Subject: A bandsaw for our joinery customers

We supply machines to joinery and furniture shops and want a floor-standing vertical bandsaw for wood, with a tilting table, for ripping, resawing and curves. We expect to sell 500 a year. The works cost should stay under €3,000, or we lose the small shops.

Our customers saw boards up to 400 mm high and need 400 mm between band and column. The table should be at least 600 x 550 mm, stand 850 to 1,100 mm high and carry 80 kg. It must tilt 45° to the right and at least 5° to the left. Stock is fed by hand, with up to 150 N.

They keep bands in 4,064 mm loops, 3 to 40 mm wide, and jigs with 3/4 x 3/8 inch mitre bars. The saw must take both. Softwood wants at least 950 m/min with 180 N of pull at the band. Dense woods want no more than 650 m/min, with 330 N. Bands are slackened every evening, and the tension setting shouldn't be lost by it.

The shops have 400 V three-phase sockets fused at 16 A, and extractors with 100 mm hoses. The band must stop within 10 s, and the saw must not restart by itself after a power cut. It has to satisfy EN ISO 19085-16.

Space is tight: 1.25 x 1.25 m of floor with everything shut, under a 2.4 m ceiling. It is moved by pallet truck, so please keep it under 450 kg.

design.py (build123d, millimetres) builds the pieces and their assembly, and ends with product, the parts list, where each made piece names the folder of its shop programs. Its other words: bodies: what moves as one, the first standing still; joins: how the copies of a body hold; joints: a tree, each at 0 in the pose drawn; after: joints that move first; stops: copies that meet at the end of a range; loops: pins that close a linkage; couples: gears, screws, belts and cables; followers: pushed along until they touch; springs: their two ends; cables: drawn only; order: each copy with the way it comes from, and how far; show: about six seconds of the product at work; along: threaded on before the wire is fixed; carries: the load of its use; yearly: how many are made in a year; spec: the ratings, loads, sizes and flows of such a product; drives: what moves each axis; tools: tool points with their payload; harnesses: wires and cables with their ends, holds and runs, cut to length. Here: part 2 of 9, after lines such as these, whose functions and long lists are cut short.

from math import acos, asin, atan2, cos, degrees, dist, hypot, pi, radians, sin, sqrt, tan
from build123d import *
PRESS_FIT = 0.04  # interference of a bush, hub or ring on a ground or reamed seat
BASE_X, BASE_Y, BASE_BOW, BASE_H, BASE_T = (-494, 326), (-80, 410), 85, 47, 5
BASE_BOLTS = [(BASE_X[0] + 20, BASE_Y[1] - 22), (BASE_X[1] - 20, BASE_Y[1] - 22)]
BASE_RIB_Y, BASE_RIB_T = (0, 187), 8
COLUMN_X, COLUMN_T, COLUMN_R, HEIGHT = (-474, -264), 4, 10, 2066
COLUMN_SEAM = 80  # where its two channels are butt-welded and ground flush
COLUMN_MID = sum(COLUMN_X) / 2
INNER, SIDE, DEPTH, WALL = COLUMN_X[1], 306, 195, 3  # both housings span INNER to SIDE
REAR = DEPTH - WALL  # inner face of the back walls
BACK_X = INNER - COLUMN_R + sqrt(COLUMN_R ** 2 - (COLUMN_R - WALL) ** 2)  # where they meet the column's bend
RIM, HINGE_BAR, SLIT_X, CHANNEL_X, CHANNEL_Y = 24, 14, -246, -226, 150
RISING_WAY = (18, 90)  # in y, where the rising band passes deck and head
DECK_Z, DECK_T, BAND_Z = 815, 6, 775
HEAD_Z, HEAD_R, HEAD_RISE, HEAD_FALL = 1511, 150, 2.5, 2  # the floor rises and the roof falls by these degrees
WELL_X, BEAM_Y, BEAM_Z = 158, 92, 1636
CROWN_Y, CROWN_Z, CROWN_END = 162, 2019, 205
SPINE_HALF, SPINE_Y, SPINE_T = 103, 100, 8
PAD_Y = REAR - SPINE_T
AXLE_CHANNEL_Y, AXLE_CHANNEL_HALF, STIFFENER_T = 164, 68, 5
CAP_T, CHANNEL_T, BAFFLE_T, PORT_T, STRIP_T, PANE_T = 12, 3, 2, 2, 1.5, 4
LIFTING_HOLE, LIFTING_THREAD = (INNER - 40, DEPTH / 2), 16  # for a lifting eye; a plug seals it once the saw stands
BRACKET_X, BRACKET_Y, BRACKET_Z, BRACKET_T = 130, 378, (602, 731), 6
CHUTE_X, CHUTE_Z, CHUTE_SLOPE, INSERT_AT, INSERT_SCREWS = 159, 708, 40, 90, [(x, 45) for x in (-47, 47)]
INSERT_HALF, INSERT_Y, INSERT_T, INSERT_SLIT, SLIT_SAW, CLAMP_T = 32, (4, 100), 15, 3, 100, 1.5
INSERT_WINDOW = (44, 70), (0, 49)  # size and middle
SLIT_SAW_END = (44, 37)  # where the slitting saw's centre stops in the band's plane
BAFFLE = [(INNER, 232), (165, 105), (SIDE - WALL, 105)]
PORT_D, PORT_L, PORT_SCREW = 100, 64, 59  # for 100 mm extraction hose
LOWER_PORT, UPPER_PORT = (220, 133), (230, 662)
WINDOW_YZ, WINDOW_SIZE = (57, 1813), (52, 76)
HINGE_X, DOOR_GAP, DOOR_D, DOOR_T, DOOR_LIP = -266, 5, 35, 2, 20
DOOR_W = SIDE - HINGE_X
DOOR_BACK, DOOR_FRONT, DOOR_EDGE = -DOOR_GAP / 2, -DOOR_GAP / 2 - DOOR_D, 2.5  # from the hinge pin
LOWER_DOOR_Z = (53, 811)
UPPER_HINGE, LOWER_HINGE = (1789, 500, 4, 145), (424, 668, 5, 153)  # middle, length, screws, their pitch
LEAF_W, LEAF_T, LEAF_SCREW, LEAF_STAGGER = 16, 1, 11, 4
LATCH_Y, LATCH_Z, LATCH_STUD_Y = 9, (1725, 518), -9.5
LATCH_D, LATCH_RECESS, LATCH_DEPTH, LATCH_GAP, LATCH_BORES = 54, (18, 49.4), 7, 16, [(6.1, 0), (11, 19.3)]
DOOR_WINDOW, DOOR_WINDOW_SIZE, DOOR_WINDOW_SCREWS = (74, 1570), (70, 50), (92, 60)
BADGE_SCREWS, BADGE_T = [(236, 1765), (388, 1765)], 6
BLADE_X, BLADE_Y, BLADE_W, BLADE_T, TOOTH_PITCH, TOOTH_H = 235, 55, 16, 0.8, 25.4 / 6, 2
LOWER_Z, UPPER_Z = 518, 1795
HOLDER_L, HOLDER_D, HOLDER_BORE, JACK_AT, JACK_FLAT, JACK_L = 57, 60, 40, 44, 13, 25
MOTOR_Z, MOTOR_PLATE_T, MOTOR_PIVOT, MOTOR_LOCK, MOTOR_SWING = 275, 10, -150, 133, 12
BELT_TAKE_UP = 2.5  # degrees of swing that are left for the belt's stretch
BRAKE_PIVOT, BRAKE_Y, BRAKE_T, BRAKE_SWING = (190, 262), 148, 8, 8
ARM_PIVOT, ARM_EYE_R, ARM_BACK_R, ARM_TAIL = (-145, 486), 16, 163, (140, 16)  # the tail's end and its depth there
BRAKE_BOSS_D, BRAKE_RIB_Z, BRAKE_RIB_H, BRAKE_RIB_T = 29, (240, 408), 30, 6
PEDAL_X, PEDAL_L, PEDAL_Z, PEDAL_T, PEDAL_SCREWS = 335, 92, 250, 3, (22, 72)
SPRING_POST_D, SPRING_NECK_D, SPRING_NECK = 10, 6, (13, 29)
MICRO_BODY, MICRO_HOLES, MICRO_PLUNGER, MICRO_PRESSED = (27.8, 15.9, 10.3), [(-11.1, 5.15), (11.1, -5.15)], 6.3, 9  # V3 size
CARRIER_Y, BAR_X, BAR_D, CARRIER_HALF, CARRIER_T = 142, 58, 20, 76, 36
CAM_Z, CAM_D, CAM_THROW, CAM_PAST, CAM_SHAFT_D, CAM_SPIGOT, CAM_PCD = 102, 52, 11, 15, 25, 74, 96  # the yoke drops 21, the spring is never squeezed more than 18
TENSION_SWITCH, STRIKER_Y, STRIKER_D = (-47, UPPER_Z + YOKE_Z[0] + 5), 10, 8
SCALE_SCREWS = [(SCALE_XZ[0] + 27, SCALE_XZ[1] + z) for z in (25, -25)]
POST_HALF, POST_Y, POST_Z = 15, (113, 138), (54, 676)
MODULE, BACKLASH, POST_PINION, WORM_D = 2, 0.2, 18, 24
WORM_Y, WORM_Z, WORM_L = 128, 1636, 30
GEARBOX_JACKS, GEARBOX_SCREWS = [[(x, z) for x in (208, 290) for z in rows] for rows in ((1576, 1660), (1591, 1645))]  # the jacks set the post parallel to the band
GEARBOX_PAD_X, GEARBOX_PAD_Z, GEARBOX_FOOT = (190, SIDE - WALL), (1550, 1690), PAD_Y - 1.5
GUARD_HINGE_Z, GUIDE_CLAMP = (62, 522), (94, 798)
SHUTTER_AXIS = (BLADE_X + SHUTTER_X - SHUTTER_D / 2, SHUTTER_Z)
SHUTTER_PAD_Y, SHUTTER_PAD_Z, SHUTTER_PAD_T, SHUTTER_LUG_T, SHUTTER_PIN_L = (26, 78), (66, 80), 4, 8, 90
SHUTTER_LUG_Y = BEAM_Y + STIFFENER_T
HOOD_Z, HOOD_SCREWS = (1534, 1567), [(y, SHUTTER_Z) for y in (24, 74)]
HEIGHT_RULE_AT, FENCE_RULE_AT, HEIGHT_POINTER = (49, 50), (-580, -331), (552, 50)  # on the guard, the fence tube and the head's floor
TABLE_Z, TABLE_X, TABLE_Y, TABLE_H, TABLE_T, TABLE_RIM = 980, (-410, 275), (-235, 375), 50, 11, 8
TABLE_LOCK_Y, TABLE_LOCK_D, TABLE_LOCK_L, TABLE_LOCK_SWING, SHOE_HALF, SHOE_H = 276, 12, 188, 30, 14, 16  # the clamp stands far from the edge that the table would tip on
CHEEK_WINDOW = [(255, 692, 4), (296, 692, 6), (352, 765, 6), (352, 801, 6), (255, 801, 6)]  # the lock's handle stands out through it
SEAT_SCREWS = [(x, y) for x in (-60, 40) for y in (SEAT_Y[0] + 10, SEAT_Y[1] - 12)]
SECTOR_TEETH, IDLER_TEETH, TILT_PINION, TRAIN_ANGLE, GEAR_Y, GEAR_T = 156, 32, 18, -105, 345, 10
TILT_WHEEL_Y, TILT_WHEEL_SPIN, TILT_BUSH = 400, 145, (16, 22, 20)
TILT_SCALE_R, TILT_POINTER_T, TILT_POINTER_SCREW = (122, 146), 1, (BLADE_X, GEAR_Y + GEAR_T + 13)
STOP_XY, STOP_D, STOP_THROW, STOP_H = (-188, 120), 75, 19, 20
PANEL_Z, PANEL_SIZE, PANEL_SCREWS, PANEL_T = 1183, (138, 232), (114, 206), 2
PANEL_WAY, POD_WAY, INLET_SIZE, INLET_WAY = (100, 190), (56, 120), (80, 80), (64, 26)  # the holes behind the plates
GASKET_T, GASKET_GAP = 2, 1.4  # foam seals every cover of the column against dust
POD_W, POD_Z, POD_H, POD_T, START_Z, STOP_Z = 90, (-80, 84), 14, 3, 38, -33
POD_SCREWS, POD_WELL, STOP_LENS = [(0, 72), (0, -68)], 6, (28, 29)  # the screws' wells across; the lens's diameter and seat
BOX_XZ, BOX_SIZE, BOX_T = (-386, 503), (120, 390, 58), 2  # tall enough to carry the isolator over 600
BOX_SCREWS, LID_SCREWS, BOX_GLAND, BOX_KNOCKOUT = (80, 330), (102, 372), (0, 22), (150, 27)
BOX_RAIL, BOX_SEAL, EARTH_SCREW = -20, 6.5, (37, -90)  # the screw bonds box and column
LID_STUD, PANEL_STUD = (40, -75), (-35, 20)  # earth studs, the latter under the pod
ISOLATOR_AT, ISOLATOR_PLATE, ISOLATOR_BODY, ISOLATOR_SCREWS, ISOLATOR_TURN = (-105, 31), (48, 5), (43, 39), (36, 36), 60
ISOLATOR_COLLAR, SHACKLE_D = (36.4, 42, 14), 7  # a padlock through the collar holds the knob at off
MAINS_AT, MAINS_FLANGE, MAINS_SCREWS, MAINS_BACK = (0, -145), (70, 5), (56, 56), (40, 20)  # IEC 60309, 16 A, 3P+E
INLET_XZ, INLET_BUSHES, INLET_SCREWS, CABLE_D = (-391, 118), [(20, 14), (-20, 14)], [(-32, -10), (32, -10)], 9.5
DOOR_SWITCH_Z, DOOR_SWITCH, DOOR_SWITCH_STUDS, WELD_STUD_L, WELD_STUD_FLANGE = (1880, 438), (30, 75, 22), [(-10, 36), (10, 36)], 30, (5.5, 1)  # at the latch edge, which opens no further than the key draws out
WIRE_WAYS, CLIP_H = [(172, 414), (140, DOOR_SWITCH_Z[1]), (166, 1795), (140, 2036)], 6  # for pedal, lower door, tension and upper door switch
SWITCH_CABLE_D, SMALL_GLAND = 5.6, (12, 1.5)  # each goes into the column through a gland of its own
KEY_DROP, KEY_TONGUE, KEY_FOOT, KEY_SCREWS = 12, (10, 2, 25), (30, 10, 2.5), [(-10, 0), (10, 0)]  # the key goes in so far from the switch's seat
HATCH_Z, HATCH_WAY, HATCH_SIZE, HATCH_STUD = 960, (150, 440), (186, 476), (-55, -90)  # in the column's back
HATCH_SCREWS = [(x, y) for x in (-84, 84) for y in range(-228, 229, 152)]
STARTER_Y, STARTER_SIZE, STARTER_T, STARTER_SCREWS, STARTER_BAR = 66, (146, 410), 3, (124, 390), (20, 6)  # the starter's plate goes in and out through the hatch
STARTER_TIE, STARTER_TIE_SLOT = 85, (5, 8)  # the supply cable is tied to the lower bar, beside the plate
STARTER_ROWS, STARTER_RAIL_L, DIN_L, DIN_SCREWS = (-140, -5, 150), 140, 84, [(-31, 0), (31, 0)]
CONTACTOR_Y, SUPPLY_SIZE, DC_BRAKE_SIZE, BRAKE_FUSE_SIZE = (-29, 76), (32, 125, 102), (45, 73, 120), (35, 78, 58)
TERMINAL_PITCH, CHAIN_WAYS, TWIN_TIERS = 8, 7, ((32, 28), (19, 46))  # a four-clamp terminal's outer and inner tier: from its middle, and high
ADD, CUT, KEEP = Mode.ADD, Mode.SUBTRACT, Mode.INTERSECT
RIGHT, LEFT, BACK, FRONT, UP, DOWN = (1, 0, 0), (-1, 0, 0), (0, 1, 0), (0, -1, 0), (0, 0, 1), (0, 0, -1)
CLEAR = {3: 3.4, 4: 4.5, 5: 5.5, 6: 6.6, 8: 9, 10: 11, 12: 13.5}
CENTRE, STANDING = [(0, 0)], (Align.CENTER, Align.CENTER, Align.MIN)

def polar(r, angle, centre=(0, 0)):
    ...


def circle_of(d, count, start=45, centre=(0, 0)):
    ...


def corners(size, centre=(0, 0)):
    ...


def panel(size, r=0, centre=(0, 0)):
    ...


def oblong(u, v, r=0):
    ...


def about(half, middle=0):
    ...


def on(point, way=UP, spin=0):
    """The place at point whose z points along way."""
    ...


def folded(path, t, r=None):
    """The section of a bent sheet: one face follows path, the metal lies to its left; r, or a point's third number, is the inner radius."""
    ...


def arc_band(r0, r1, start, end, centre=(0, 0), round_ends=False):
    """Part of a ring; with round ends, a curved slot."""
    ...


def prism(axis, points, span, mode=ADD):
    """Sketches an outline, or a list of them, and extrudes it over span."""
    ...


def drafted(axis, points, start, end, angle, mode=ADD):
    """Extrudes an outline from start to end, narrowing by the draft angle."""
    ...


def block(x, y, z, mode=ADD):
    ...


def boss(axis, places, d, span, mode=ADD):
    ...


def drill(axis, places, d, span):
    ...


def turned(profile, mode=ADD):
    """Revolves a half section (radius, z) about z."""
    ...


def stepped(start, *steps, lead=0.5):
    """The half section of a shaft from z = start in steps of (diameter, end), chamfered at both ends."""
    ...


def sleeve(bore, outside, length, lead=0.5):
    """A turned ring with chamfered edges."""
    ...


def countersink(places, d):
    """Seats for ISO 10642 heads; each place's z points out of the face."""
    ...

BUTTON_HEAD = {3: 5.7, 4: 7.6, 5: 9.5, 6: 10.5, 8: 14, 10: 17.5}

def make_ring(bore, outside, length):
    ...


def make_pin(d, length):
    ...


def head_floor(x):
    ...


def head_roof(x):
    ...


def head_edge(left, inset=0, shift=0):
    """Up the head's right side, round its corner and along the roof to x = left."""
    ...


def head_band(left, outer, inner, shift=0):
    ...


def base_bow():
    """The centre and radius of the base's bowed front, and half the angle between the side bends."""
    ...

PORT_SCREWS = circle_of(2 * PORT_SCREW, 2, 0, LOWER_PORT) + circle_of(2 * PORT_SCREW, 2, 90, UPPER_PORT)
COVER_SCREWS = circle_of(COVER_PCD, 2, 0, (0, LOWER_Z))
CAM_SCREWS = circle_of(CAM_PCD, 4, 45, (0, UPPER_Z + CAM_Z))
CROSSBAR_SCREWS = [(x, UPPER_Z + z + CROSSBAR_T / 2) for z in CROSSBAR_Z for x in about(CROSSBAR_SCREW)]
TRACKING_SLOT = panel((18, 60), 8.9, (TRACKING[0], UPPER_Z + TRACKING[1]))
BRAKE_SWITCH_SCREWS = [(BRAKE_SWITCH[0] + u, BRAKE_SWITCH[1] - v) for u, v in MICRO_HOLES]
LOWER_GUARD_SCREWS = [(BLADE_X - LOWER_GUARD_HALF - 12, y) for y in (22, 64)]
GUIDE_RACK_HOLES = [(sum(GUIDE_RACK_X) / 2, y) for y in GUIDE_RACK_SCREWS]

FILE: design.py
AT_INSERT = Pos(CHUTE_X, 0, CHUTE_Z) * Rot(0, CHUTE_SLOPE, 0) * Pos(INSERT_AT, 0, WALL)
INSERT_SLIT_X = (BLADE_X - CHUTE_X - WALL * sin(radians(CHUTE_SLOPE))) / cos(radians(CHUTE_SLOPE)) - INSERT_AT
INSERT_SLIT_PLANE = Plane(Pos(INSERT_SLIT_X, 0) * Rot(0, -CHUTE_SLOPE, 0) * Plane.YZ.location)  # the band's plane, from the insert's underside
AT_DOOR_SWITCHES = [Pos(SIDE - WALL, 0, z) * Rot(0, 90, 0) for z in DOOR_SWITCH_Z]  # inside the right walls, behind the rims
AT_DOOR_KEYS = [Pos(-HINGE_X, 0) * place * on((0, DOOR_BACK, -KEY_DROP), BACK) for place in AT_DOOR_SWITCHES]  # on the shut doors, from the hinge pin


def hinge_screws(hinge, stagger):
    _, _, count, pitch = hinge
    return [(k - (count - 1) / 2) * pitch + stagger for k in range(count)]


def door_screws(hinge):
    return [(LEAF_SCREW, hinge[0] + z) for z in hinge_screws(hinge, -LEAF_STAGGER)]


def frame_hinge_screws():
    return [(HINGE_X + LEAF_SCREW, hinge[0] + z) for hinge in (UPPER_HINGE, LOWER_HINGE) for z in hinge_screws(hinge, LEAF_STAGGER)]


def door_key_slot(k):
    with Locations(AT_DOOR_SWITCHES[k] * Pos(0, 0, -KEY_DROP)):
        Box(KEY_TONGUE[0] + 6, 2 * WALL, KEY_TONGUE[1] + 4, mode=CUT)


def make_base_plate():
    """A pan, folded down at the sides and the rear; its corners are welded up."""
    (left, right), (front, rear), (centre, r, half), bend = BASE_X, BASE_Y, base_bow(), 2 * BASE_T
    with BuildPart() as plate:
        prism("y", folded([(right, 0), (right, BASE_H), (left, BASE_H), (left, 0)], BASE_T), (front, rear - bend - 0.5))
        prism("x", folded([(rear, 0), (rear, BASE_H), (front, BASE_H)], BASE_T), (left + bend + 0.5, right - bend - 0.5))
        prism("z", [polar(r, -90 - half, centre), (*polar(r, -90, centre), "arc"), polar(r, half - 90, centre)], (BASE_H - BASE_T, BASE_H))
        ears = [oblong(x, (front, rear)) for x in ((left, left + BASE_T), (right - BASE_T, right))] + [oblong((left + BASE_T + 0.5, right - BASE_T - 0.5), (rear - BASE_T, rear))]
        prism("z", ears, (0, BASE_H - bend - 0.5))  # the flanges close the corners
        drill("z", BASE_BOLTS, 10, (0, BASE_H))
    return plate.part


def make_base_front():
    """It fits between the side flanges and into their bends."""
    centre, r, _ = base_bow()
    half = degrees(asin((BASE_X[1] - BASE_T - 0.3 - centre[0]) / r))
    with BuildPart() as front:
        prism("z", arc_band(r - BASE_T, r, -90 - half, half - 90, centre), (0, BASE_H - BASE_T))
        fillet(front.edges().filter_by(GeomType.LINE).group_by(Axis.Z)[-1], BASE_T + 1)
    return front.part


def make_base_rib():
    (left, right), top = (BASE_X[0] + BASE_T + 0.5, BASE_X[1] - BASE_T - 0.5), BASE_H - BASE_T
    with BuildPart() as rib:
        prism("y", [(left, 2), (right, 2), (right, top, BASE_T + 1), (left, top, BASE_T + 1)], (0, BASE_RIB_T))
    return rib.part


def make_column():
    """The front channel."""
    left, face = COLUMN_X[0], (0, COLUMN_T)
    with BuildPart() as column:
        prism("z", folded([(left, COLUMN_SEAM), (left, 0), (INNER, 0), (INNER, COLUMN_SEAM)], COLUMN_T, COLUMN_R - COLUMN_T), (BASE_H, HEIGHT))
        prism("y", panel(PANEL_WAY, 10, (COLUMN_MID, PANEL_Z)), face, CUT)  # behind the buttons
        drill("y", corners(PANEL_SCREWS, (COLUMN_MID, PANEL_Z)), 5, face)
    return column.part


def make_column_back():
    left, face, side = COLUMN_X[0], (DEPTH - COLUMN_T, DEPTH), (INNER - COLUMN_T, INNER)
    with BuildPart() as column:
        prism("z", folded([(INNER, COLUMN_SEAM), (INNER, DEPTH), (left, DEPTH), (left, COLUMN_SEAM)], COLUMN_T, COLUMN_R - COLUMN_T), (BASE_H, HEIGHT))
        drill("y", corners(BOX_SCREWS, BOX_XZ) + [(x + u, z - v) for (x, z), places in ((INLET_XZ, INLET_SCREWS), (BOX_XZ, [EARTH_SCREW])) for u, v in places], 5, face)
        prism("y", panel(INLET_WAY, 12.9, (INLET_XZ[0], INLET_XZ[1] - INLET_BUSHES[0][1])), face, CUT)  # cable way
        drill("y", [(BOX_XZ[0] + u, BOX_XZ[1] - BOX_RAIL) for u, _ in DIN_SCREWS], 4, face)
        prism("y", panel(HATCH_WAY, 6, (COLUMN_MID, HATCH_Z)), face, CUT)  # the way to the starter
        drill("y", [(COLUMN_MID + u, HATCH_Z - v) for u, v in HATCH_SCREWS], 5, face)
        drill("y", GAUGE_HOLDER_SCREWS, 5, face)
        drill("x", WIRE_WAYS, SMALL_GLAND[0], side)  # tapped for the glands of the switches' cables
    return column.part


def make_column_cap():
    inset = COLUMN_T + 0.2
    with BuildPart() as cap:
        prism("z", oblong((COLUMN_X[0] + inset, INNER - inset), (inset, DEPTH - inset), COLUMN_R - COLUMN_T), (HEIGHT + 4 - CAP_T, HEIGHT + 4))
        drill("z", [LIFTING_HOLE], LIFTING_THREAD, about(20, HEIGHT))
    return cap.part


def make_hinge_bar():
    with BuildPart() as bar:
        block((INNER, INNER + HINGE_BAR), (0, HINGE_BAR), (BASE_H, HEIGHT - RIM - 1))
        drill("y", frame_hinge_screws(), 4, (0, HINGE_BAR))
    return bar.part


def make_blade_channel():
    """Covers the rising band and is welded to column, deck and head; the band goes in through the slit beside the hinge bar."""
    with BuildPart() as channel:
        prism("z", folded([(SLIT_X, 0), (CHANNEL_X, 0), (CHANNEL_X, CHANNEL_Y), (INNER, CHANNEL_Y)], CHANNEL_T), (DECK_Z, head_floor(CHANNEL_X - 2 * CHANNEL_T)))
        prism("y", [(INNER, HEAD_Z), (0, head_floor(0)), (INNER, head_floor(0))], (0, CHANNEL_Y), CUT)
    return channel.part


def make_throat_strip():
    top = CHANNEL_X + 60
    with BuildPart() as strip:
        prism("y", folded([(top, head_floor(top)), (CHANNEL_X, head_floor(CHANNEL_X), 24), (CHANNEL_X, 1362)], STRIP_T), (18, 78))
        fillet(strip.edges().filter_by(Axis.X).group_by(Axis.Z)[0], 8)
    return strip.part


def make_lower_housing():
    top, back, side = DECK_Z - DECK_T, (REAR, DEPTH), (SIDE - WALL, SIDE)
    with BuildPart() as housing:
        prism("z", folded([(BLADE_X + 6, 0), (SIDE, 0), (SIDE, DEPTH), (BACK_X, DEPTH)], WALL), (BASE_H, top))
        prism("y", oblong((0, SIDE - RIM), (0, BAND_Z), 4), (0, WALL), CUT)
        drill("y", [LOWER_PORT], PORT_D - 2 * PORT_T, back)
        quadrants = [[polar(2.8, a, UPPER_PORT), polar(48, a - 42.6, UPPER_PORT), (*polar(48, a, UPPER_PORT), "arc"), polar(48, a + 42.6, UPPER_PORT)] for a in range(0, 360, 90)]
        prism("y", quadrants, back, CUT)
        drill("y", PORT_SCREWS, 6, back)
        drill("y", [(0, LOWER_Z)], HOLDER_D + 0.3, back)
        drill("y", COVER_SCREWS, 5, back)
        prism("y", arc_band(-MOTOR_PIVOT - 30, -MOTOR_PIVOT + 30, -BELT_TAKE_UP, MOTOR_SWING, (MOTOR_PIVOT, MOTOR_Z), True), back, CUT)
        drill("y", [(MOTOR_PIVOT, MOTOR_Z), (MOTOR_LOCK, MOTOR_Z)], 12.5, back)
        prism("x", oblong((BRAKE_Y - 2, BRAKE_Y + BRAKE_T + 2), (187, PEDAL_Z + 15)), side, CUT)
        prism("x", [panel((3.4, 14), 1.65, p) for p in BRAKE_SWITCH_SCREWS], side, CUT)
        drill("x", [(LATCH_Y, LATCH_Z[1])], 5, side)
        drill("x", [GUIDE_CLAMP], CLEAR[8], side)
        door_key_slot(1)
    return housing.part


def make_deck():
    z, (front, rear), wall = (DECK_Z - DECK_T, DECK_Z), RISING_WAY, CHANNEL_X - CHANNEL_T
    with BuildPart() as deck:
        prism("z", [(SLIT_X, 0), (SIDE, 0, 2 * WALL), (SIDE, DEPTH), (INNER, DEPTH), (INNER, rear), (wall, rear, 3), (wall, front, 3), (SLIT_X, front)], z)
        prism("z", oblong(about(6, BLADE_X), (-10, 84), 5), z, CUT)
        drill("z", [STOP_XY] + [(BLADE_X + x, y) for x, y in SEAT_SCREWS if y < DEPTH], 8, z)
        drill("z", LOWER_GUARD_SCREWS, 5, z)
        drill("z", GUIDE_RACK_HOLES, 4, z)
    return deck.part


def make_deck_band():
    with BuildPart() as band:
        block((SLIT_X, BLADE_X - 6), (0, WALL), (BAND_Z, DECK_Z - DECK_T))
    return band.part


def make_axle_channel():
    low, high = about(AXLE_CHANNEL_HALF, LOWER_Z)
    with BuildPart() as channel:
        prism("x", folded([(REAR, high), (AXLE_CHANNEL_Y, high), (AXLE_CHANNEL_Y, low), (REAR, low)], STIFFENER_T), (INNER, SIDE - 2 * WALL))
        drill("y", [(0, LOWER_Z)], HOLDER_D + 0.3, (AXLE_CHANNEL_Y, REAR))
        drill("y", [ARM_PIVOT], BRAKE_BOSS_D + 0.3, (AXLE_CHANNEL_Y, REAR))
    return channel.part


def make_weld_boss():  # tapped M10
    return sleeve(10, 29, 14)


def make_guide_boss():  # tapped M8
    return sleeve(8, 19, 12)


def make_brake_boss():  # tapped M10
    return sleeve(10, BRAKE_BOSS_D, REAR - BRAKE_Y - BRAKE_T - 0.2)


def make_brake_rib():  # spreads the pedal's load from its boss over the wall
    (low, high), x = BRAKE_RIB_Z, BRAKE_PIVOT[0] + BRAKE_BOSS_D / 2
    with BuildPart() as rib:
        prism("x", [(REAR, low), (REAR, high), (REAR - 8, high, 3), (REAR - BRAKE_RIB_H, BRAKE_PIVOT[1] + BRAKE_BOSS_D, 20), (REAR - BRAKE_RIB_H, low, 6)], (x, x + BRAKE_RIB_T))
    return rib.part


def make_spring_post():
    with BuildPart() as post:
        turned(stepped(0, (SPRING_POST_D, SPRING_NECK[0]), (SPRING_NECK_D, SPRING_NECK[1]), (SPRING_POST_D, SPRING_NECK[1] + 3)))
    return post.part


def make_dust_chute():
    end = SIDE - WALL - 2
    with BuildPart() as chute:
        prism("y", folded([(CHUTE_X, DECK_Z - DECK_T), (CHUTE_X, CHUTE_Z), (end, CHUTE_Z - (end - CHUTE_X) * tan(radians(CHUTE_SLOPE)))], WALL), (WALL, REAR))
        with Locations(AT_INSERT * Pos(9, 0, 0)):
            Box(28, 170, 10, mode=CUT)  # the band's way in
        with Locations(*[AT_INSERT * Pos(*p) for p in INSERT_SCREWS]):
            Cylinder(2.5, 10, mode=CUT)
        with Locations(*[AT_INSERT * Pos(97, y, 0) for y in (WALL, REAR)]):
            Box(12, 8, 10, mode=CUT)  # clear of the housing's bends
    return chute.part


def make_dust_insert():
    size, middle = INSERT_WINDOW
    with BuildPart() as insert:
        prism("z", oblong(about(INSERT_HALF), INSERT_Y), (0, INSERT_T))
        prism("z", panel((size[0] - 0.4, size[1] - 0.4), 4, middle), (INSERT_T, INSERT_T + CLAMP_T))  # stands in the clamp's window
        with BuildSketch(INSERT_SLIT_PLANE) as slit:
            SlotCenterPoint((0, SLIT_SAW_END[1]), SLIT_SAW_END, SLIT_SAW)
        extrude(slit.sketch, amount=INSERT_SLIT / 2, both=True, mode=CUT)
    return insert.part


def make_insert_clamp():
    side, (size, middle) = INSERT_HALF + 2, INSERT_WINDOW
    with BuildPart() as clamp:
        prism("y", folded([(-56, 0), (-side, 0), (-side, INSERT_T), (side, INSERT_T), (side, 0), (56, 0)], CLAMP_T), INSERT_Y)
        prism("z", [panel(size, 4, middle), oblong((-12, -1), (0, 20))], (10, 20), CUT)
        drill("z", INSERT_SCREWS, CLEAR[5], (0, CLAMP_T))
    return clamp.part


def make_baffle():
    (x0, z0), (x1, z1), _ = BAFFLE
    with BuildPart() as baffle:
        prism("y", folded(BAFFLE, BAFFLE_T), (WALL, REAR))
        with Locations(Pos(x0, 0, z0) * Rot(0, degrees(atan2(z0 - z1, x1 - x0)), 0)):
            Box(2 * HINGE_BAR + 4, 2 * HINGE_BAR + 2, 10, mode=CUT)  # round the hinge bar
        prism("z", [panel((8, 8), 0, (SIDE - WALL, y)) for y in (WALL, REAR)], (0, DECK_Z), CUT)
    return baffle.part


def make_trunnion_bracket():
    """Its top and right cheek."""
    top = (DECK_Z - BRACKET_T, DECK_Z)
    with BuildPart() as bracket:
        prism("y", folded([(SIDE, BRACKET_Z[0]), (SIDE, DECK_Z), (BRACKET_X, DECK_Z)], BRACKET_T, 7.5), (DEPTH, BRACKET_Y))
        prism("x", [(DEPTH + 8, BRACKET_Z[0]), (BRACKET_Y, BRACKET_Z[0]), (BRACKET_Y, BRACKET_Z[1])], (BRACKET_X, SIDE), CUT)
        prism("z", oblong((148, 226), (GEAR_Y - 10, GEAR_Y + GEAR_T + 2), 3), top, CUT)  # the idler stands through it
        drill("z", [(BLADE_X + x, y) for x, y in SEAT_SCREWS if y > DEPTH], 8, top)
        drill("z", [(BLADE_X, TABLE_LOCK_Y)], CLEAR[TABLE_LOCK_D], top)
        drill("z", [TILT_POINTER_SCREW], 4, top)
    return bracket.part


def make_bracket_cheek():
    top = DECK_Z - BRACKET_T
    with BuildPart() as cheek:
        prism("x", [(DEPTH, BRACKET_Z[0]), (DEPTH + 8, BRACKET_Z[0]), (BRACKET_Y, BRACKET_Z[1]), (BRACKET_Y, top), (DEPTH, top)], (BRACKET_X, BRACKET_X + BRACKET_T))
        prism("x", CHEEK_WINDOW, (BRACKET_X, BRACKET_X + BRACKET_T), CUT)
    return cheek.part


IDLER_XZ = polar(MODULE * (SECTOR_TEETH + IDLER_TEETH) / 2, TRAIN_ANGLE, (BLADE_X, TABLE_Z))
TILT_XZ = polar(MODULE * (IDLER_TEETH + TILT_PINION) / 2, TRAIN_ANGLE, IDLER_XZ)
GEAR_PLATE_Y = (GEAR_Y + GEAR_T + 0.2, GEAR_Y + GEAR_T + 0.2 + TILT_BUSH[2])


def make_gear_plate():
    with BuildPart() as plate:
        prism("y", oblong((BRACKET_X + BRACKET_T, SIDE - BRACKET_T), (BRACKET_Z[1] - 2, DECK_Z - BRACKET_T), 8), GEAR_PLATE_Y)
        drill("y", [IDLER_XZ], 8, GEAR_PLATE_Y)
        drill("y", [TILT_XZ], TILT_BUSH[1] - PRESS_FIT, GEAR_PLATE_Y)
    return plate.part


def make_port_flange():
    with BuildPart() as flange:
        prism("z", panel((138, 116), 8), (0, PORT_T))
        drill("z", CENTRE, PORT_D - 2 * PORT_T, (0, PORT_T))
        drill("z", circle_of(2 * PORT_SCREW, 2, 0), CLEAR[6], (0, PORT_T))
    return flange.part


def make_port_tube():
    return make_ring(PORT_D - 2 * PORT_T, PORT_D, PORT_L - PORT_T)


def make_port_cross():
    with BuildPart() as cross:
        with BuildSketch():
            Rectangle(PORT_D, 5)
            Rectangle(5, PORT_D)
            Circle(PORT_D / 2 - PORT_T - 0.1, mode=KEEP)
        extrude(amount=WALL)
    return cross.part


def carrier_holes(span):
    drill("y", [(0, UPPER_Z + CAM_Z)], CAM_SPIGOT + 0.2, span)
    drill("y", CROSSBAR_SCREWS, CLEAR[10], span)
    prism("y", TRACKING_SLOT, span, CUT)


def make_head_back():
    y = (REAR, DEPTH)
    with BuildPart() as back:
        prism("y", [(BACK_X, head_floor(BACK_X)), *head_edge(BACK_X)], y)
        carrier_holes(y)
        drill("y", CAM_SCREWS + GEARBOX_SCREWS + GEARBOX_JACKS, CLEAR[8], y)
        drill("y", [(BLADE_X, WORM_Z)], 12, y)
    return back.part


def make_gearbox_pad():
    y = (PAD_Y, REAR)
    with BuildPart() as pad:
        prism("y", oblong(GEARBOX_PAD_X, GEARBOX_PAD_Z, 4), y)
        drill("y", GEARBOX_SCREWS, CLEAR[8], y)
        drill("y", GEARBOX_JACKS, 8, y)
        drill("y", [(BLADE_X, WORM_Z)], 12, y)
    return pad.part


def make_head_wrap():
    side, corner = (SIDE - WALL, SIDE), (SIDE - HEAD_R, head_roof(SIDE - HEAD_R) - HEAD_R / cos(radians(HEAD_FALL)))
    with BuildPart() as wrap:
        prism("y", head_band(INNER, 0, WALL), (WALL, REAR))
        prism("x", panel(WINDOW_SIZE, 14, WINDOW_YZ), side, CUT)
        prism("y", arc_band(*about(2 * WALL, HEAD_R), 44, 67, corner), (POST_Y[0] - 15, POST_Y[1] + 5), CUT)  # the raised post stands through the roof
        drill("x", [(LATCH_Y, LATCH_Z[0])], 5, side)
        drill("x", [(WORM_Y, WORM_Z)], 20, side)
    return wrap.part


def make_head_rim():
    with BuildPart() as rim:
        prism("y", head_band(INNER, 0, RIM), (0, WALL))
        block((SIDE - 34, SIDE - 10), (0, WALL), (head_floor(SIDE), head_floor(SIDE) + 22))
        door_key_slot(0)
    return rim.part


AT_HEAD_FLOOR = Pos(INNER, 0, HEAD_Z) * Rot(0, -HEAD_RISE, 0)


def make_head_floor():
    (front, rear), slit, wall = RISING_WAY, SLIT_X - INNER + 1, CHANNEL_X - CHANNEL_T - INNER
    with BuildPart() as floor:
        prism("x", folded([(0, 22), (0, 0), (REAR, 0)], WALL), (0.2, SIDE - WALL - INNER))
        prism("z", [(0, 0), (slit, 0), (slit, front), (wall, front, 3), (wall, rear, 3), (0, rear)], (0, 22), CUT)
        prism("z", [(WELL_X - INNER, 0), (600, 0), (600, 2 * WALL), (540, 2 * WALL), (540, REAR - 10, 4), (WELL_X - INNER, REAR - 10, 4)], (0, 22), CUT)  # for post and guard
        drill("z", [(-INNER / cos(radians(HEAD_RISE)), CARRIER_Y)], 24, (0, WALL))
        drill("z", [HEIGHT_POINTER], 4, (0, WALL))
    return floor.part


def make_guard_well():
    with BuildPart() as well:
        prism("y", folded([(WELL_X + 36, 1590), (WELL_X - 5, 1590), (WELL_X - 5, head_floor(WELL_X - 2) + WALL)], WALL), (2 * WALL, BEAM_Y))
        drill("x", HOOD_SCREWS, 4, (WELL_X - 5, WELL_X))
    return well.part


def make_shutter_lug():
    (x, z), y = SHUTTER_AXIS, (SHUTTER_LUG_Y, SHUTTER_LUG_Y + SHUTTER_LUG_T)
    with BuildPart() as lug:
        prism("y", [(WELL_X - 22, z - 12), (x + 12, z - 12, 8), (x + 12, z + 12, 8), (WELL_X - 22, z + 18)], y)
        drill("y", [SHUTTER_AXIS], 8, y)
    return lug.part


def make_head_beam():
    """Closes a box along the head's floor."""
    with BuildPart() as beam:
        prism("x", folded([(REAR, BEAM_Z), (BEAM_Y, BEAM_Z), (BEAM_Y, HEAD_Z)], STIFFENER_T), (INNER, WELL_X - 2))
        prism("y", [(INNER, HEAD_Z - 1), (WELL_X, HEAD_Z - 1), (WELL_X, head_floor(WELL_X) + WALL), (INNER, HEAD_Z + WALL)], (0, DEPTH), CUT)
        drill("z", [(0, CARRIER_Y)], 24, (BEAM_Z - STIFFENER_T, BEAM_Z))
        drill("y", SCALE_SCREWS, 4, (BEAM_Y, BEAM_Y + STIFFENER_T))
    return beam.part


def make_crown_beam():
    """Closes a box under the head's roof."""
    with BuildPart() as beam:
        prism("x", folded([(CROWN_Y, HEIGHT), (CROWN_Y, CROWN_Z), (REAR, CROWN_Z)], WALL), (INNER, CROWN_END))
        prism("y", [(INNER, HEAD_Z), *head_edge(INNER, WALL)], (CROWN_Y, REAR), KEEP)
    return beam.part


TENSION_SWITCH_SCREWS = [(TENSION_SWITCH[0] - v, TENSION_SWITCH[1] - u) for u, v in MICRO_HOLES]


def make_head_spine():
    """The channel that takes the band's pull from the carrier."""
    y = (PAD_Y, REAR)
    with BuildPart() as spine:
        prism("z", folded([(SPINE_HALF, SPINE_Y), (SPINE_HALF, REAR), (-SPINE_HALF, REAR), (-SPINE_HALF, SPINE_Y)], SPINE_T, 10), (BEAM_Z, CROWN_Z))
        carrier_holes(y)
        drill("y", CAM_SCREWS, 8, y)
        drill("y", TENSION_SWITCH_SCREWS, 3, y)
        drill("x", WIRE_WAYS[2:3], SMALL_GLAND[0], (-SPINE_HALF, SPINE_T - SPINE_HALF))  # tapped for a gland
    return spine.part

def make_side_window():
    with BuildPart() as pane:
        prism("z", panel((WINDOW_SIZE[0] + 20, WINDOW_SIZE[1] + 20), 10), (0, PANE_T))
    return pane.part


# ---------------------------------------------------------------- doors, drawn shut, from the hinge pin

def make_hinge_leaf(hinge, moving):
    """Piano hinge; the fixed leaf carries the pin."""
    length, side, r = hinge[1], -1 if moving else 1, DOOR_GAP / 2
    count = round(length / 40) * 2 + 1
    roll = length / count
    with BuildPart() as leaf:
        block((0, LEAF_W), (side * (r - LEAF_T), side * r), about(length / 2))
        boss("z", CENTRE, 2 * r, about(length / 2))
        prism("y", [panel((2 * r + 0.6, roll + 0.2), 0, (0, (k + 0.5) * roll - length / 2)) for k in range(not moving, count, 2)], about(r), CUT)
        boss("z", CENTRE, 3.05 if moving else 3, about(length / 2), CUT if moving else ADD)
        if hinge[2]:
            drill("y", [(LEAF_SCREW, z) for z in hinge_screws(hinge, side * LEAF_STAGGER)], CLEAR[4], about(r))
    return leaf.part


def door_hinge_holes(hinge):
    drill("y", door_screws(hinge), 4, (DOOR_BACK - DOOR_T, DOOR_BACK))


def door_key_holes(k):
    with Locations(*[AT_DOOR_KEYS[k] * Pos(*p) for p in KEY_SCREWS]):
        Cylinder(1.5, 2 * DOOR_T, mode=CUT)


def make_upper_door():
    with BuildPart() as door:
        prism("z", folded([(DOOR_EDGE + DOOR_LIP, DOOR_BACK), (DOOR_EDGE, DOOR_BACK), (DOOR_EDGE, DOOR_FRONT), (DOOR_W, DOOR_FRONT)], DOOR_T), (HEAD_Z - 1, HEIGHT + 1))
        prism("y", [(0, head_floor(HINGE_X)), *head_edge(HINGE_X, 0, HINGE_X)], (DOOR_FRONT, DOOR_BACK), KEEP)
        face = (DOOR_FRONT, DOOR_FRONT + DOOR_T)
        prism("y", panel(DOOR_WINDOW_SIZE, 8, DOOR_WINDOW), face, CUT)
        drill("y", corners(DOOR_WINDOW_SCREWS, DOOR_WINDOW), 4, face)
        drill("y", BADGE_SCREWS, CLEAR[6], face)
        door_hinge_holes(UPPER_HINGE)
    return door.part


def make_upper_door_rim():
    with BuildPart() as rim:
        prism("y", head_band(HINGE_X + DOOR_EDGE + 2 * DOOR_T, 0, DOOR_T, HINGE_X), (DOOR_FRONT + DOOR_T, DOOR_BACK - DOOR_T))
        drill("x", [(LATCH_STUD_Y, LATCH_Z[0])], 4, (DOOR_W - DOOR_T, DOOR_W))
    return rim.part


def make_upper_door_lip():
    with BuildPart() as lip:
        prism("y", head_band(HINGE_X + DOOR_EDGE + DOOR_LIP, 0, DOOR_LIP, HINGE_X), (DOOR_BACK - DOOR_T, DOOR_BACK))
        door_key_holes(0)
    return lip.part


AT_DOOR_SILL = Pos(0, 0, head_floor(HINGE_X)) * Rot(0, -HEAD_RISE, 0)


def make_upper_door_sill():  # closes the pan from below, level with the head's floor
    left, right = DOOR_EDGE + DOOR_T + 0.2, (DOOR_W - DOOR_T) / cos(radians(HEAD_RISE))
    with BuildPart() as sill:
        prism("z", oblong((left, right), (DOOR_FRONT + DOOR_T, DOOR_BACK - DOOR_T), DOOR_T), (0, DOOR_T))
        block((left + DOOR_LIP - 1, right - DOOR_LIP + 1), (DOOR_FRONT + DOOR_T, DOOR_BACK), (0, DOOR_T))
    return sill.part


def make_door_window():
    with BuildPart() as pane:
        prism("z", panel((DOOR_WINDOW_SCREWS[0] + 16, DOOR_WINDOW_SCREWS[1] + 16), 4), (0, PANE_T))
        drill("z", corners(DOOR_WINDOW_SCREWS), CLEAR[4], (0, PANE_T))
    return pane.part


def make_badge():  # a blank name plate on the door's face
    span = dist(*BADGE_SCREWS)
    with BuildPart() as badge:
        prism("z", panel((span + 130, 56), 8), (0, BADGE_T))
        drill("z", circle_of(span, 2, 0), 6, (0, BADGE_T))
    return badge.part


def make_lower_door():
    path = [(DOOR_EDGE + DOOR_LIP, DOOR_BACK), (DOOR_EDGE, DOOR_BACK), (DOOR_EDGE, DOOR_FRONT), (DOOR_W, DOOR_FRONT), (DOOR_W, DOOR_BACK), (DOOR_W - DOOR_LIP, DOOR_BACK)]
    with BuildPart() as door:
        prism("z", folded(path, DOOR_T), LOWER_DOOR_Z)
        door_hinge_holes(LOWER_HINGE)
        door_key_holes(1)
        drill("x", [(LATCH_STUD_Y, LATCH_Z[1])], 4, (DOOR_W - DOOR_T, DOOR_W))
    return door.part


def make_lower_door_end():
    """Closes the pan at top and bottom; from the middle of its outer face."""
    half = (DOOR_W - DOOR_EDGE) / 2
    with BuildPart() as end:
        prism("z", oblong(about(half - DOOR_T), (DOOR_FRONT + DOOR_T, DOOR_BACK - 2 * DOOR_T - 1), DOOR_T), (0, DOOR_T))
        prism("x", folded([(DOOR_FRONT + DOOR_T, 0), (DOOR_BACK, 0), (DOOR_BACK, DOOR_LIP)], DOOR_T), about(half - DOOR_LIP - 0.3))
    return end.part


def make_door_baffle():
    """Laps over the housing's baffle."""
    path = [(x - HINGE_X, z + 14) for x, z in BAFFLE]
    slope = degrees(atan2(path[1][1] - path[0][1], path[1][0] - path[0][0]))
    with BuildPart() as baffle:
        prism("y", folded([polar(26, slope, path[0]), path[1], (DOOR_W - RIM - 4, path[2][1])], DOOR_T), (DOOR_FRONT + DOOR_T, 14))
    return baffle.part


DOOR_CHUTE = [(CHUTE_X - HINGE_X, BAND_Z), (CHUTE_X - HINGE_X, CHUTE_Z), polar(156, -CHUTE_SLOPE, (CHUTE_X - HINGE_X, CHUTE_Z))]


def make_door_chute():
    """Carries the dust chamber's wall on into the door."""
    with BuildPart() as chute:
        prism("y", folded([(DOOR_CHUTE[0][0], LOWER_DOOR_Z[1] - 2 * DOOR_T - 1), *DOOR_CHUTE[1:]], DOOR_T), (DOOR_FRONT + DOOR_T, DOOR_BACK - DOOR_T))
    return chute.part


def make_door_chute_lip():
    section = folded([(x + 3, z + 2) for x, z in DOOR_CHUTE[::-1]], DOOR_LIP, 3)
    with BuildPart() as lip:
        prism("y", [(x, z, 14 if k in (3, 5) else r) for k, (x, z, r) in enumerate(section)], (DOOR_BACK - DOOR_T, DOOR_BACK))
    return lip.part


def make_latch_knob():
    """A cup whose skirt turns over the door's stud; the gap lets the stud out."""
    (hub, skirt), r = [d / 2 for d in LATCH_RECESS], LATCH_D / 2
    with BuildPart() as knob:
        turned([(0, 0), (r - 0.5, 0), (r, 0.5), (r, 11), (20, 21.5, "arc"), (6.5, 27), (0, 27)])
        turned(oblong((hub, skirt), (0, LATCH_DEPTH)), CUT)
        block((-r - 1, -hub - 1), about(LATCH_GAP / 2), (0, LATCH_DEPTH), CUT)
        for d, z in LATCH_BORES:
            drill("z", CENTRE, d, (z, 27))
    return knob.part


# ---------------------------------------------------------------- controls

def make_switch_plate():
    with BuildPart() as plate:
        prism("z", panel(PANEL_SIZE, 6), (0, PANEL_T))
        prism("z", panel(POD_WAY, 6, (0, 2)), (0, PANEL_T), CUT)
        drill("z", corners(PANEL_SCREWS) + [PANEL_STUD], CLEAR[5], (0, PANEL_T))
        drill("z", POD_SCREWS, 3, (0, PANEL_T))
    return plate.part


def pod_outline(inset):
    r, top = POD_W / 2 - inset, POD_Z[1] - inset
    return [(-r, POD_Z[0] + POD_W / 2), (0, POD_Z[0] + inset, "arc"), (r, POD_Z[0] + POD_W / 2), (r, top, 10 - inset), (-r, top, 10 - inset)]


def make_switch_pod():
    ceiling, well = POD_H - POD_T, POD_WELL / 2
    with BuildPart() as pod:
        drafted("z", pod_outline(0), 0, POD_H, 2)
        fillet(pod.edges().group_by(Axis.Z)[-1], 5)
        drafted("z", pod_outline(POD_T), 0, ceiling, 2, CUT)
        fillet(pod.edges().filter_by_position(Axis.Z, ceiling - 0.01, ceiling + 0.01), 5 - POD_T)
        with Locations(*POD_SCREWS):
            Cone(well + 1.8, well + 2.05, ceiling, align=STANDING)
        fillet([edge for face in pod.faces() for wire in face.inner_wires() for edge in wire.edges()], 1)
        with Locations(*[(*p, POD_T) for p in POD_SCREWS]):
            Cone(well, well + 0.25, ceiling, align=STANDING, mode=CUT)
        drill("z", POD_SCREWS, CLEAR[3], (0, POD_T))
        drill("z", [(0, START_Z), (0, STOP_Z)], 22.4, (0, POD_H))  # IEC 60947-5-1, for 22 mm devices
    return pod.part


def make_button_body(bezel, high):
    """22 mm device with its contact block; the panel's face is z = 0."""
    with BuildPart() as body:
        turned(stepped(-16, (22, 0), (bezel, high), lead=1))
        block(about(5), about(9), (-48, -16))
        drill("z", CENTRE, 16, (-10, high))
    return body.part


def make_button_nut():
    return make_ring(22, 29, 6)


def make_start_cap():
    with BuildPart() as cap:
        turned([(0, -6), (7.95, -6), (7.95, 9), (20, 9, 1), (20, 15, 2.5), (12, 16), (6, 14.5, "arc"), (0, 14)])
    return cap.part


def make_stop_cap():
    with BuildPart() as cap:
        turned([(0, -5), (7.95, -5), (7.95, 11), (24, 11, 1), (24, 24, 3), (38, 24, 2), (38, 33, 5), (STOP_LENS[0] / 2, 36, 2.5), (STOP_LENS[0] / 2, STOP_LENS[1]), (0, STOP_LENS[1])])
    return cap.part


def make_stop_lens():
    return make_pin(STOP_LENS[0], 3)


def make_junction_box():
    """A folded tray whose short walls are lipped for the lid."""
    (w, h, d), relief = BOX_SIZE, 2 * BOX_T + 0.5
    section = [(18 - h / 2, d), (-h / 2, d), (-h / 2, 0), (h / 2, 0), (h / 2, d), (h / 2 - 18, d)]
    with BuildPart() as box:
        prism("x", folded(section, BOX_T), about(w / 2 - relief))
        prism("y", folded([(-w / 2, d), (-w / 2, 0), (w / 2, 0), (w / 2, d)], BOX_T), about(h / 2 - relief))
        prism("x", [folded([*section[:2], (-h / 2, relief)], BOX_T), folded([(h / 2, relief), *section[4:]], BOX_T)], about(w / 2 - BOX_T - 0.5))
        prism("z", [oblong(about(BOX_T / 2, x), about(h / 2)) for x in about((w - BOX_T) / 2)], (relief, d))  # the long walls close the corners
        drill("z", corners(BOX_SCREWS) + [EARTH_SCREW], CLEAR[5], (0, BOX_T))
        drill("z", corners(LID_SCREWS), 4, (d - BOX_T, d))
        drill("z", [(x, BOX_RAIL) for x, _ in DIN_SCREWS], CLEAR[4], (0, BOX_T))
        drill("y", [BOX_GLAND], 20.4, (h / 2 - BOX_T, h / 2))
        drill("x", [BOX_KNOCKOUT], 20, (w / 2 - BOX_T, w / 2))
        drill("x", [ISOLATOR_AT], 10, (-w / 2, BOX_T - w / 2))
        drill("x", corners(ISOLATOR_SCREWS, ISOLATOR_AT), CLEAR[4], (-w / 2, BOX_T - w / 2))
    return box.part


def make_corner_seal():  # keeps sawdust out of the box's folded corners
    """From the box's outer corner."""
    side = (BOX_T - 0.1, BOX_SEAL)
    with BuildPart() as bead:
        block(side, side, (side[0], BOX_SIZE[2] - 2 * BOX_T))
        fillet(bead.edges().sort_by_distance((0, 0, 0))[:3], BOX_T)
    return bead.part


def make_junction_lid():
    with BuildPart() as lid:
        prism("z", panel(BOX_SIZE, 3), (0, BOX_T))
        drill("z", corners(LID_SCREWS), CLEAR[4], (0, BOX_T))
        drill("z", [LID_STUD], CLEAR[5], (0, BOX_T))
        drill("z", [MAINS_AT], MAINS_BACK[0] + 1, (0, BOX_T))
        drill("z", corners(MAINS_SCREWS, MAINS_AT), 4, (0, BOX_T))
    return lid.part


def make_mains_inlet():
    """Its flange lies on z = 0; the earth pin is the thick one, at the keyway."""
    (side, t), (d, depth) = MAINS_FLANGE, MAINS_BACK
    with BuildPart() as inlet:
        prism("z", panel((side, side), 7), (0, t))
        turned(stepped(-depth, (d, 1), (54, t + 8), (49, t + 45), lead=1))
        block(about(2), (24, 27), (t, t + 43))
        drill("z", CENTRE, 44, (t + 8, t + 45))
        earth, *phases = circle_of(21.5, 4, 90)
        boss("z", phases, 5, (t, t + 42))
        boss("z", [earth], 7, (t, t + 44))
        drill("z", corners(MAINS_SCREWS), CLEAR[4], (0, t))
    return inlet.part


def make_isolator_body():  # behind the wall, whose outside is z = 0
    side, depth = ISOLATOR_BODY
    with BuildPart() as body:
        prism("z", panel((side, side), 3), (-BOX_T - depth, -BOX_T))
        drill("z", CENTRE, 6, (-12, 0))
        drill("z", corners(ISOLATOR_SCREWS), 4, (-BOX_T - 12, 0))
    return body.part


def make_isolator_plate():
    (side, t), (bore, collar, high) = ISOLATOR_PLATE, ISOLATOR_COLLAR
    with BuildPart() as plate:
        prism("z", panel((side, side), 3), (0, t))
        fillet(plate.edges().group_by(Axis.Z)[-1], 1)
        drill("z", CENTRE, 6, (0, t))
        drill("z", corners(ISOLATOR_SCREWS), CLEAR[4], (0, t))
        turned(oblong((bore / 2, collar / 2), (t, t + high)))
        drill("y", [(0, t + high / 2)], SHACKLE_D, about(collar))
    return plate.part


def make_isolator_knob():
    seat, (bore, _, high) = ISOLATOR_PLATE[1] + 0.1, ISOLATOR_COLLAR
    with BuildPart() as knob:
        drafted("z", panel((34, 8), 3.5), seat + high - 2, seat + high + 16, 3)
        fillet(knob.edges().group_by(Axis.Z)[-1], 1)
        turned(stepped(-11.9, (5.9, seat), (bore - 0.4, seat + high)))
        drill("z", circle_of(bore - 6, 2, 90), SHACKLE_D + 6, (seat, seat + high))
    return knob.part


def make_blanking_plug():
    """Its barbed fingers catch behind the wall."""
    with BuildPart() as plug:
        turned([(0, 0), (8.8, 0), (8.8, -9), (9.5, -9), (10.4, -4), (9.95, -BOX_T), (9.95, 0), (12, 0), (12, 1.2, 0.8), (0, 1.2)])
        with Locations((0, 0, -5)), PolarLocations(10, 6):
            Box(6, 2, 9, mode=CUT)
    return plug.part


def make_din_rail(length):  # EN 60715 35 x 7.5
    with BuildPart() as rail:
        prism("x", folded([(-17.5, 6.5), (-13.5, 6.5), (-13.5, 0), (13.5, 0), (13.5, 6.5), (17.5, 6.5)], 1, 0.8), about(length / 2))
        drill("z", DIN_SCREWS, CLEAR[4], (0, 1))
    return rail.part


def rail_foot():
    """Hooks that snap over the rail's lips."""
    block(about(DIN_L), about(17.6), (6.4, 7.5), CUT)
    block(about(DIN_L), about(16.8), (2, 7), CUT)


def poles(ways, pitch=TERMINAL_PITCH):
    return [(k - (ways - 1) / 2) * pitch for k in range(ways)]


def make_terminal_block(ways):
    places = poles(ways)
    with BuildPart() as terminals:
        prism("x", [(-22, 2), (22, 2), (22, 34), (14, 46), (-14, 46), (-22, 34)], about(4 * ways))
        rail_foot()
        drill("z", [(x, y) for x in places for y in about(8)], 5, (40, 46))
    return terminals.part


def make_twin_terminals():
    """Three poles, each with two clamps at either end on one bar."""
    (outer, low), (inner, high) = TWIN_TIERS
    with BuildPart() as terminals:
        prism("x", [(side * y, z) for side in (1, -1) for y, z in ((outer, 2), (outer, low), (inner, low), (inner, high))[::side]], about(1.5 * TERMINAL_PITCH))
        rail_foot()
        for end, top in TWIN_TIERS:
            drill("z", [(x, y) for x in poles(3) for y in about(end - 6.5)], 5, (top - 5, top))
    return terminals.part


def make_cable_bush():
    with BuildPart() as bush:
        turned(stepped(-10, (16, 0), (20, 8), lead=1))
        drill("z", CENTRE, CABLE_D, (-10, 8))
    return bush.part


def make_wire_clip():  # the wires run along x
    with BuildPart() as clip:
        prism("z", panel((16, 20), 2), (0, 2))
        prism("x", oblong(about(4.5), (0.5, CLIP_H + 4.5), 3), about(5))
        drill("x", [(0, CLIP_H)], 6, about(5))
    return clip.part


def make_contactor():  # with its overload relay
    line, load = CONTACTOR_Y
    with BuildPart() as starter:
        prism("x", [(line, 2), (load, 2), (load, 52), (load - 12, 52), (load - 12, 72), (line + 12, 72), (line + 12, 52), (line, 52)], about(22.5))
        rail_foot()
        for back, top in ((6, 52), (18, 72)):
            drill("z", [(x, y) for x in poles(5) for y in (line + back, load - back)], 6, (top - 5, top))
    return starter.part


def make_rail_unit(w, h, depth, places):
    """A closed case with a ledge of terminals at each end."""
    with BuildPart() as case:
        prism("x", [(side * y, z) for side in (1, -1) for y, z in ((h / 2, 2), (h / 2, depth - 14), (h / 2 - 12, depth - 14), (h / 2 - 12, depth))[::side]], about(w / 2))
        rail_foot()
        drill("z", [(x, y) for x in places for y in about(h / 2 - 6)], 5, (depth - 19, depth - 14))
    return case.part


def make_control_fuses():
    with BuildPart() as fuses:
        prism("x", [(-26, 2), (26, 2), (26, 34), (20, 40), (-20, 40), (-26, 34)], about(8))
        rail_foot()
        for x in about(4):  # the hinged carriers
            prism("x", [(-19, 40), (19, 40), (19, 48), (23, 52), (-19, 52, 4)], about(3.5, x))
    return fuses.part


def make_brake_fuses():
    w, h, depth = BRAKE_FUSE_SIZE
    with BuildPart() as fuses:
        add(make_rail_unit(w, h, depth, poles(2, w / 2)))
        for x in poles(2, w / 2):  # the hinged carriers
            prism("x", [(-20, depth), (20, depth), (23, depth + 6), (-20, depth + 4, 2)], about(7, x))
    return fuses.part


def make_door_switch():  # it hangs under z = 0, behind the frame's rim
    w, length, t = DOOR_SWITCH
    with BuildPart() as body:
        prism("z", oblong(about(w / 2), (2 * WALL, 2 * WALL + length), 1.5), (-t, 0))
        drill("z", DOOR_SWITCH_STUDS, 4.3, (-t, 0))
        drill("z", DOOR_SWITCH_STUDS, 7.5, (-2, 0))
        prism("y", panel((KEY_TONGUE[0] + 6, KEY_TONGUE[1] + 2), 0, (0, -KEY_DROP)), (0, KEY_TONGUE[2]), CUT)
    return body.part


def make_weld_stud():
    with BuildPart() as stud:
        turned(stepped(-WELD_STUD_L, (4, -WELD_STUD_FLANGE[1]), (WELD_STUD_FLANGE[0], 0)))
    return stud.part


def make_door_key():
    with BuildPart() as key:
        prism("y", oblong(about(KEY_TONGUE[0] / 2), (0, KEY_TONGUE[2]), 1.5), about(KEY_TONGUE[1] / 2))
        prism("y", panel((5, 6), 0, (0, KEY_TONGUE[2] - 6)), about(KEY_TONGUE[1]), CUT)  # it turns the switch's cam, which forces the contact open
        prism("z", panel(KEY_FOOT[:2], 2), (0, KEY_FOOT[2]))
        drill("z", KEY_SCREWS, CLEAR[3], (0, KEY_FOOT[2]))
        countersink([Pos(*p, KEY_FOOT[2]) for p in KEY_SCREWS], 3)
    return key.part


def make_inlet_plate():
    with BuildPart() as plate:
        prism("z", panel(INLET_SIZE, 6), (0, PANEL_T))
        drill("z", INLET_BUSHES, 16, (0, PANEL_T))
        drill("z", INLET_SCREWS, CLEAR[5], (0, PANEL_T))
    return plate.part


def make_gasket(edge, window, *holes):
    """At its free thickness; holes: (places, diameter)."""
    with BuildPart() as gasket:
        prism("z", edge, (0, GASKET_T))
        prism("z", window, (0, GASKET_T), CUT)
        for places, d in holes:
            drill("z", places, d, (0, GASKET_T))
    return gasket.part


def make_hatch_gasket():
    return make_gasket(panel(HATCH_SIZE, 6), panel(HATCH_WAY, 6), (HATCH_SCREWS, CLEAR[5]))


def make_panel_gasket():
    return make_gasket(panel(PANEL_SIZE, 6), panel(PANEL_WAY, 10), (corners(PANEL_SCREWS), CLEAR[5]))


def make_pod_gasket():
    return make_gasket(pod_outline(0), panel((50, 110), 6, (0, 2)), (POD_SCREWS, CLEAR[3]), ([PANEL_STUD], BUTTON_HEAD[5] + 1))


def make_inlet_gasket():
    return make_gasket(panel(INLET_SIZE, 6), panel(INLET_WAY, 12.9, (0, INLET_BUSHES[0][1])), (INLET_SCREWS, CLEAR[5]))


def make_hatch_cover():
    with BuildPart() as cover:
        prism("z", panel(HATCH_SIZE, 6), (0, PANEL_T))
        drill("z", HATCH_SCREWS + [HATCH_STUD], CLEAR[5], (0, PANEL_T))
    return cover.part


def make_starter_bar():  # welded across the column
    high, t = STARTER_BAR
    with BuildPart() as bar:
        block(about(INNER - COLUMN_T - COLUMN_MID - 0.1), about(high / 2), (-t, 0))
        drill("z", circle_of(STARTER_SCREWS[0], 2, 0), 5, (-t, 0))
        prism("z", [panel(STARTER_TIE_SLOT, 1, (x, 0)) for x in about(6.5, STARTER_TIE)], (-t, 0), CUT)
    return bar.part
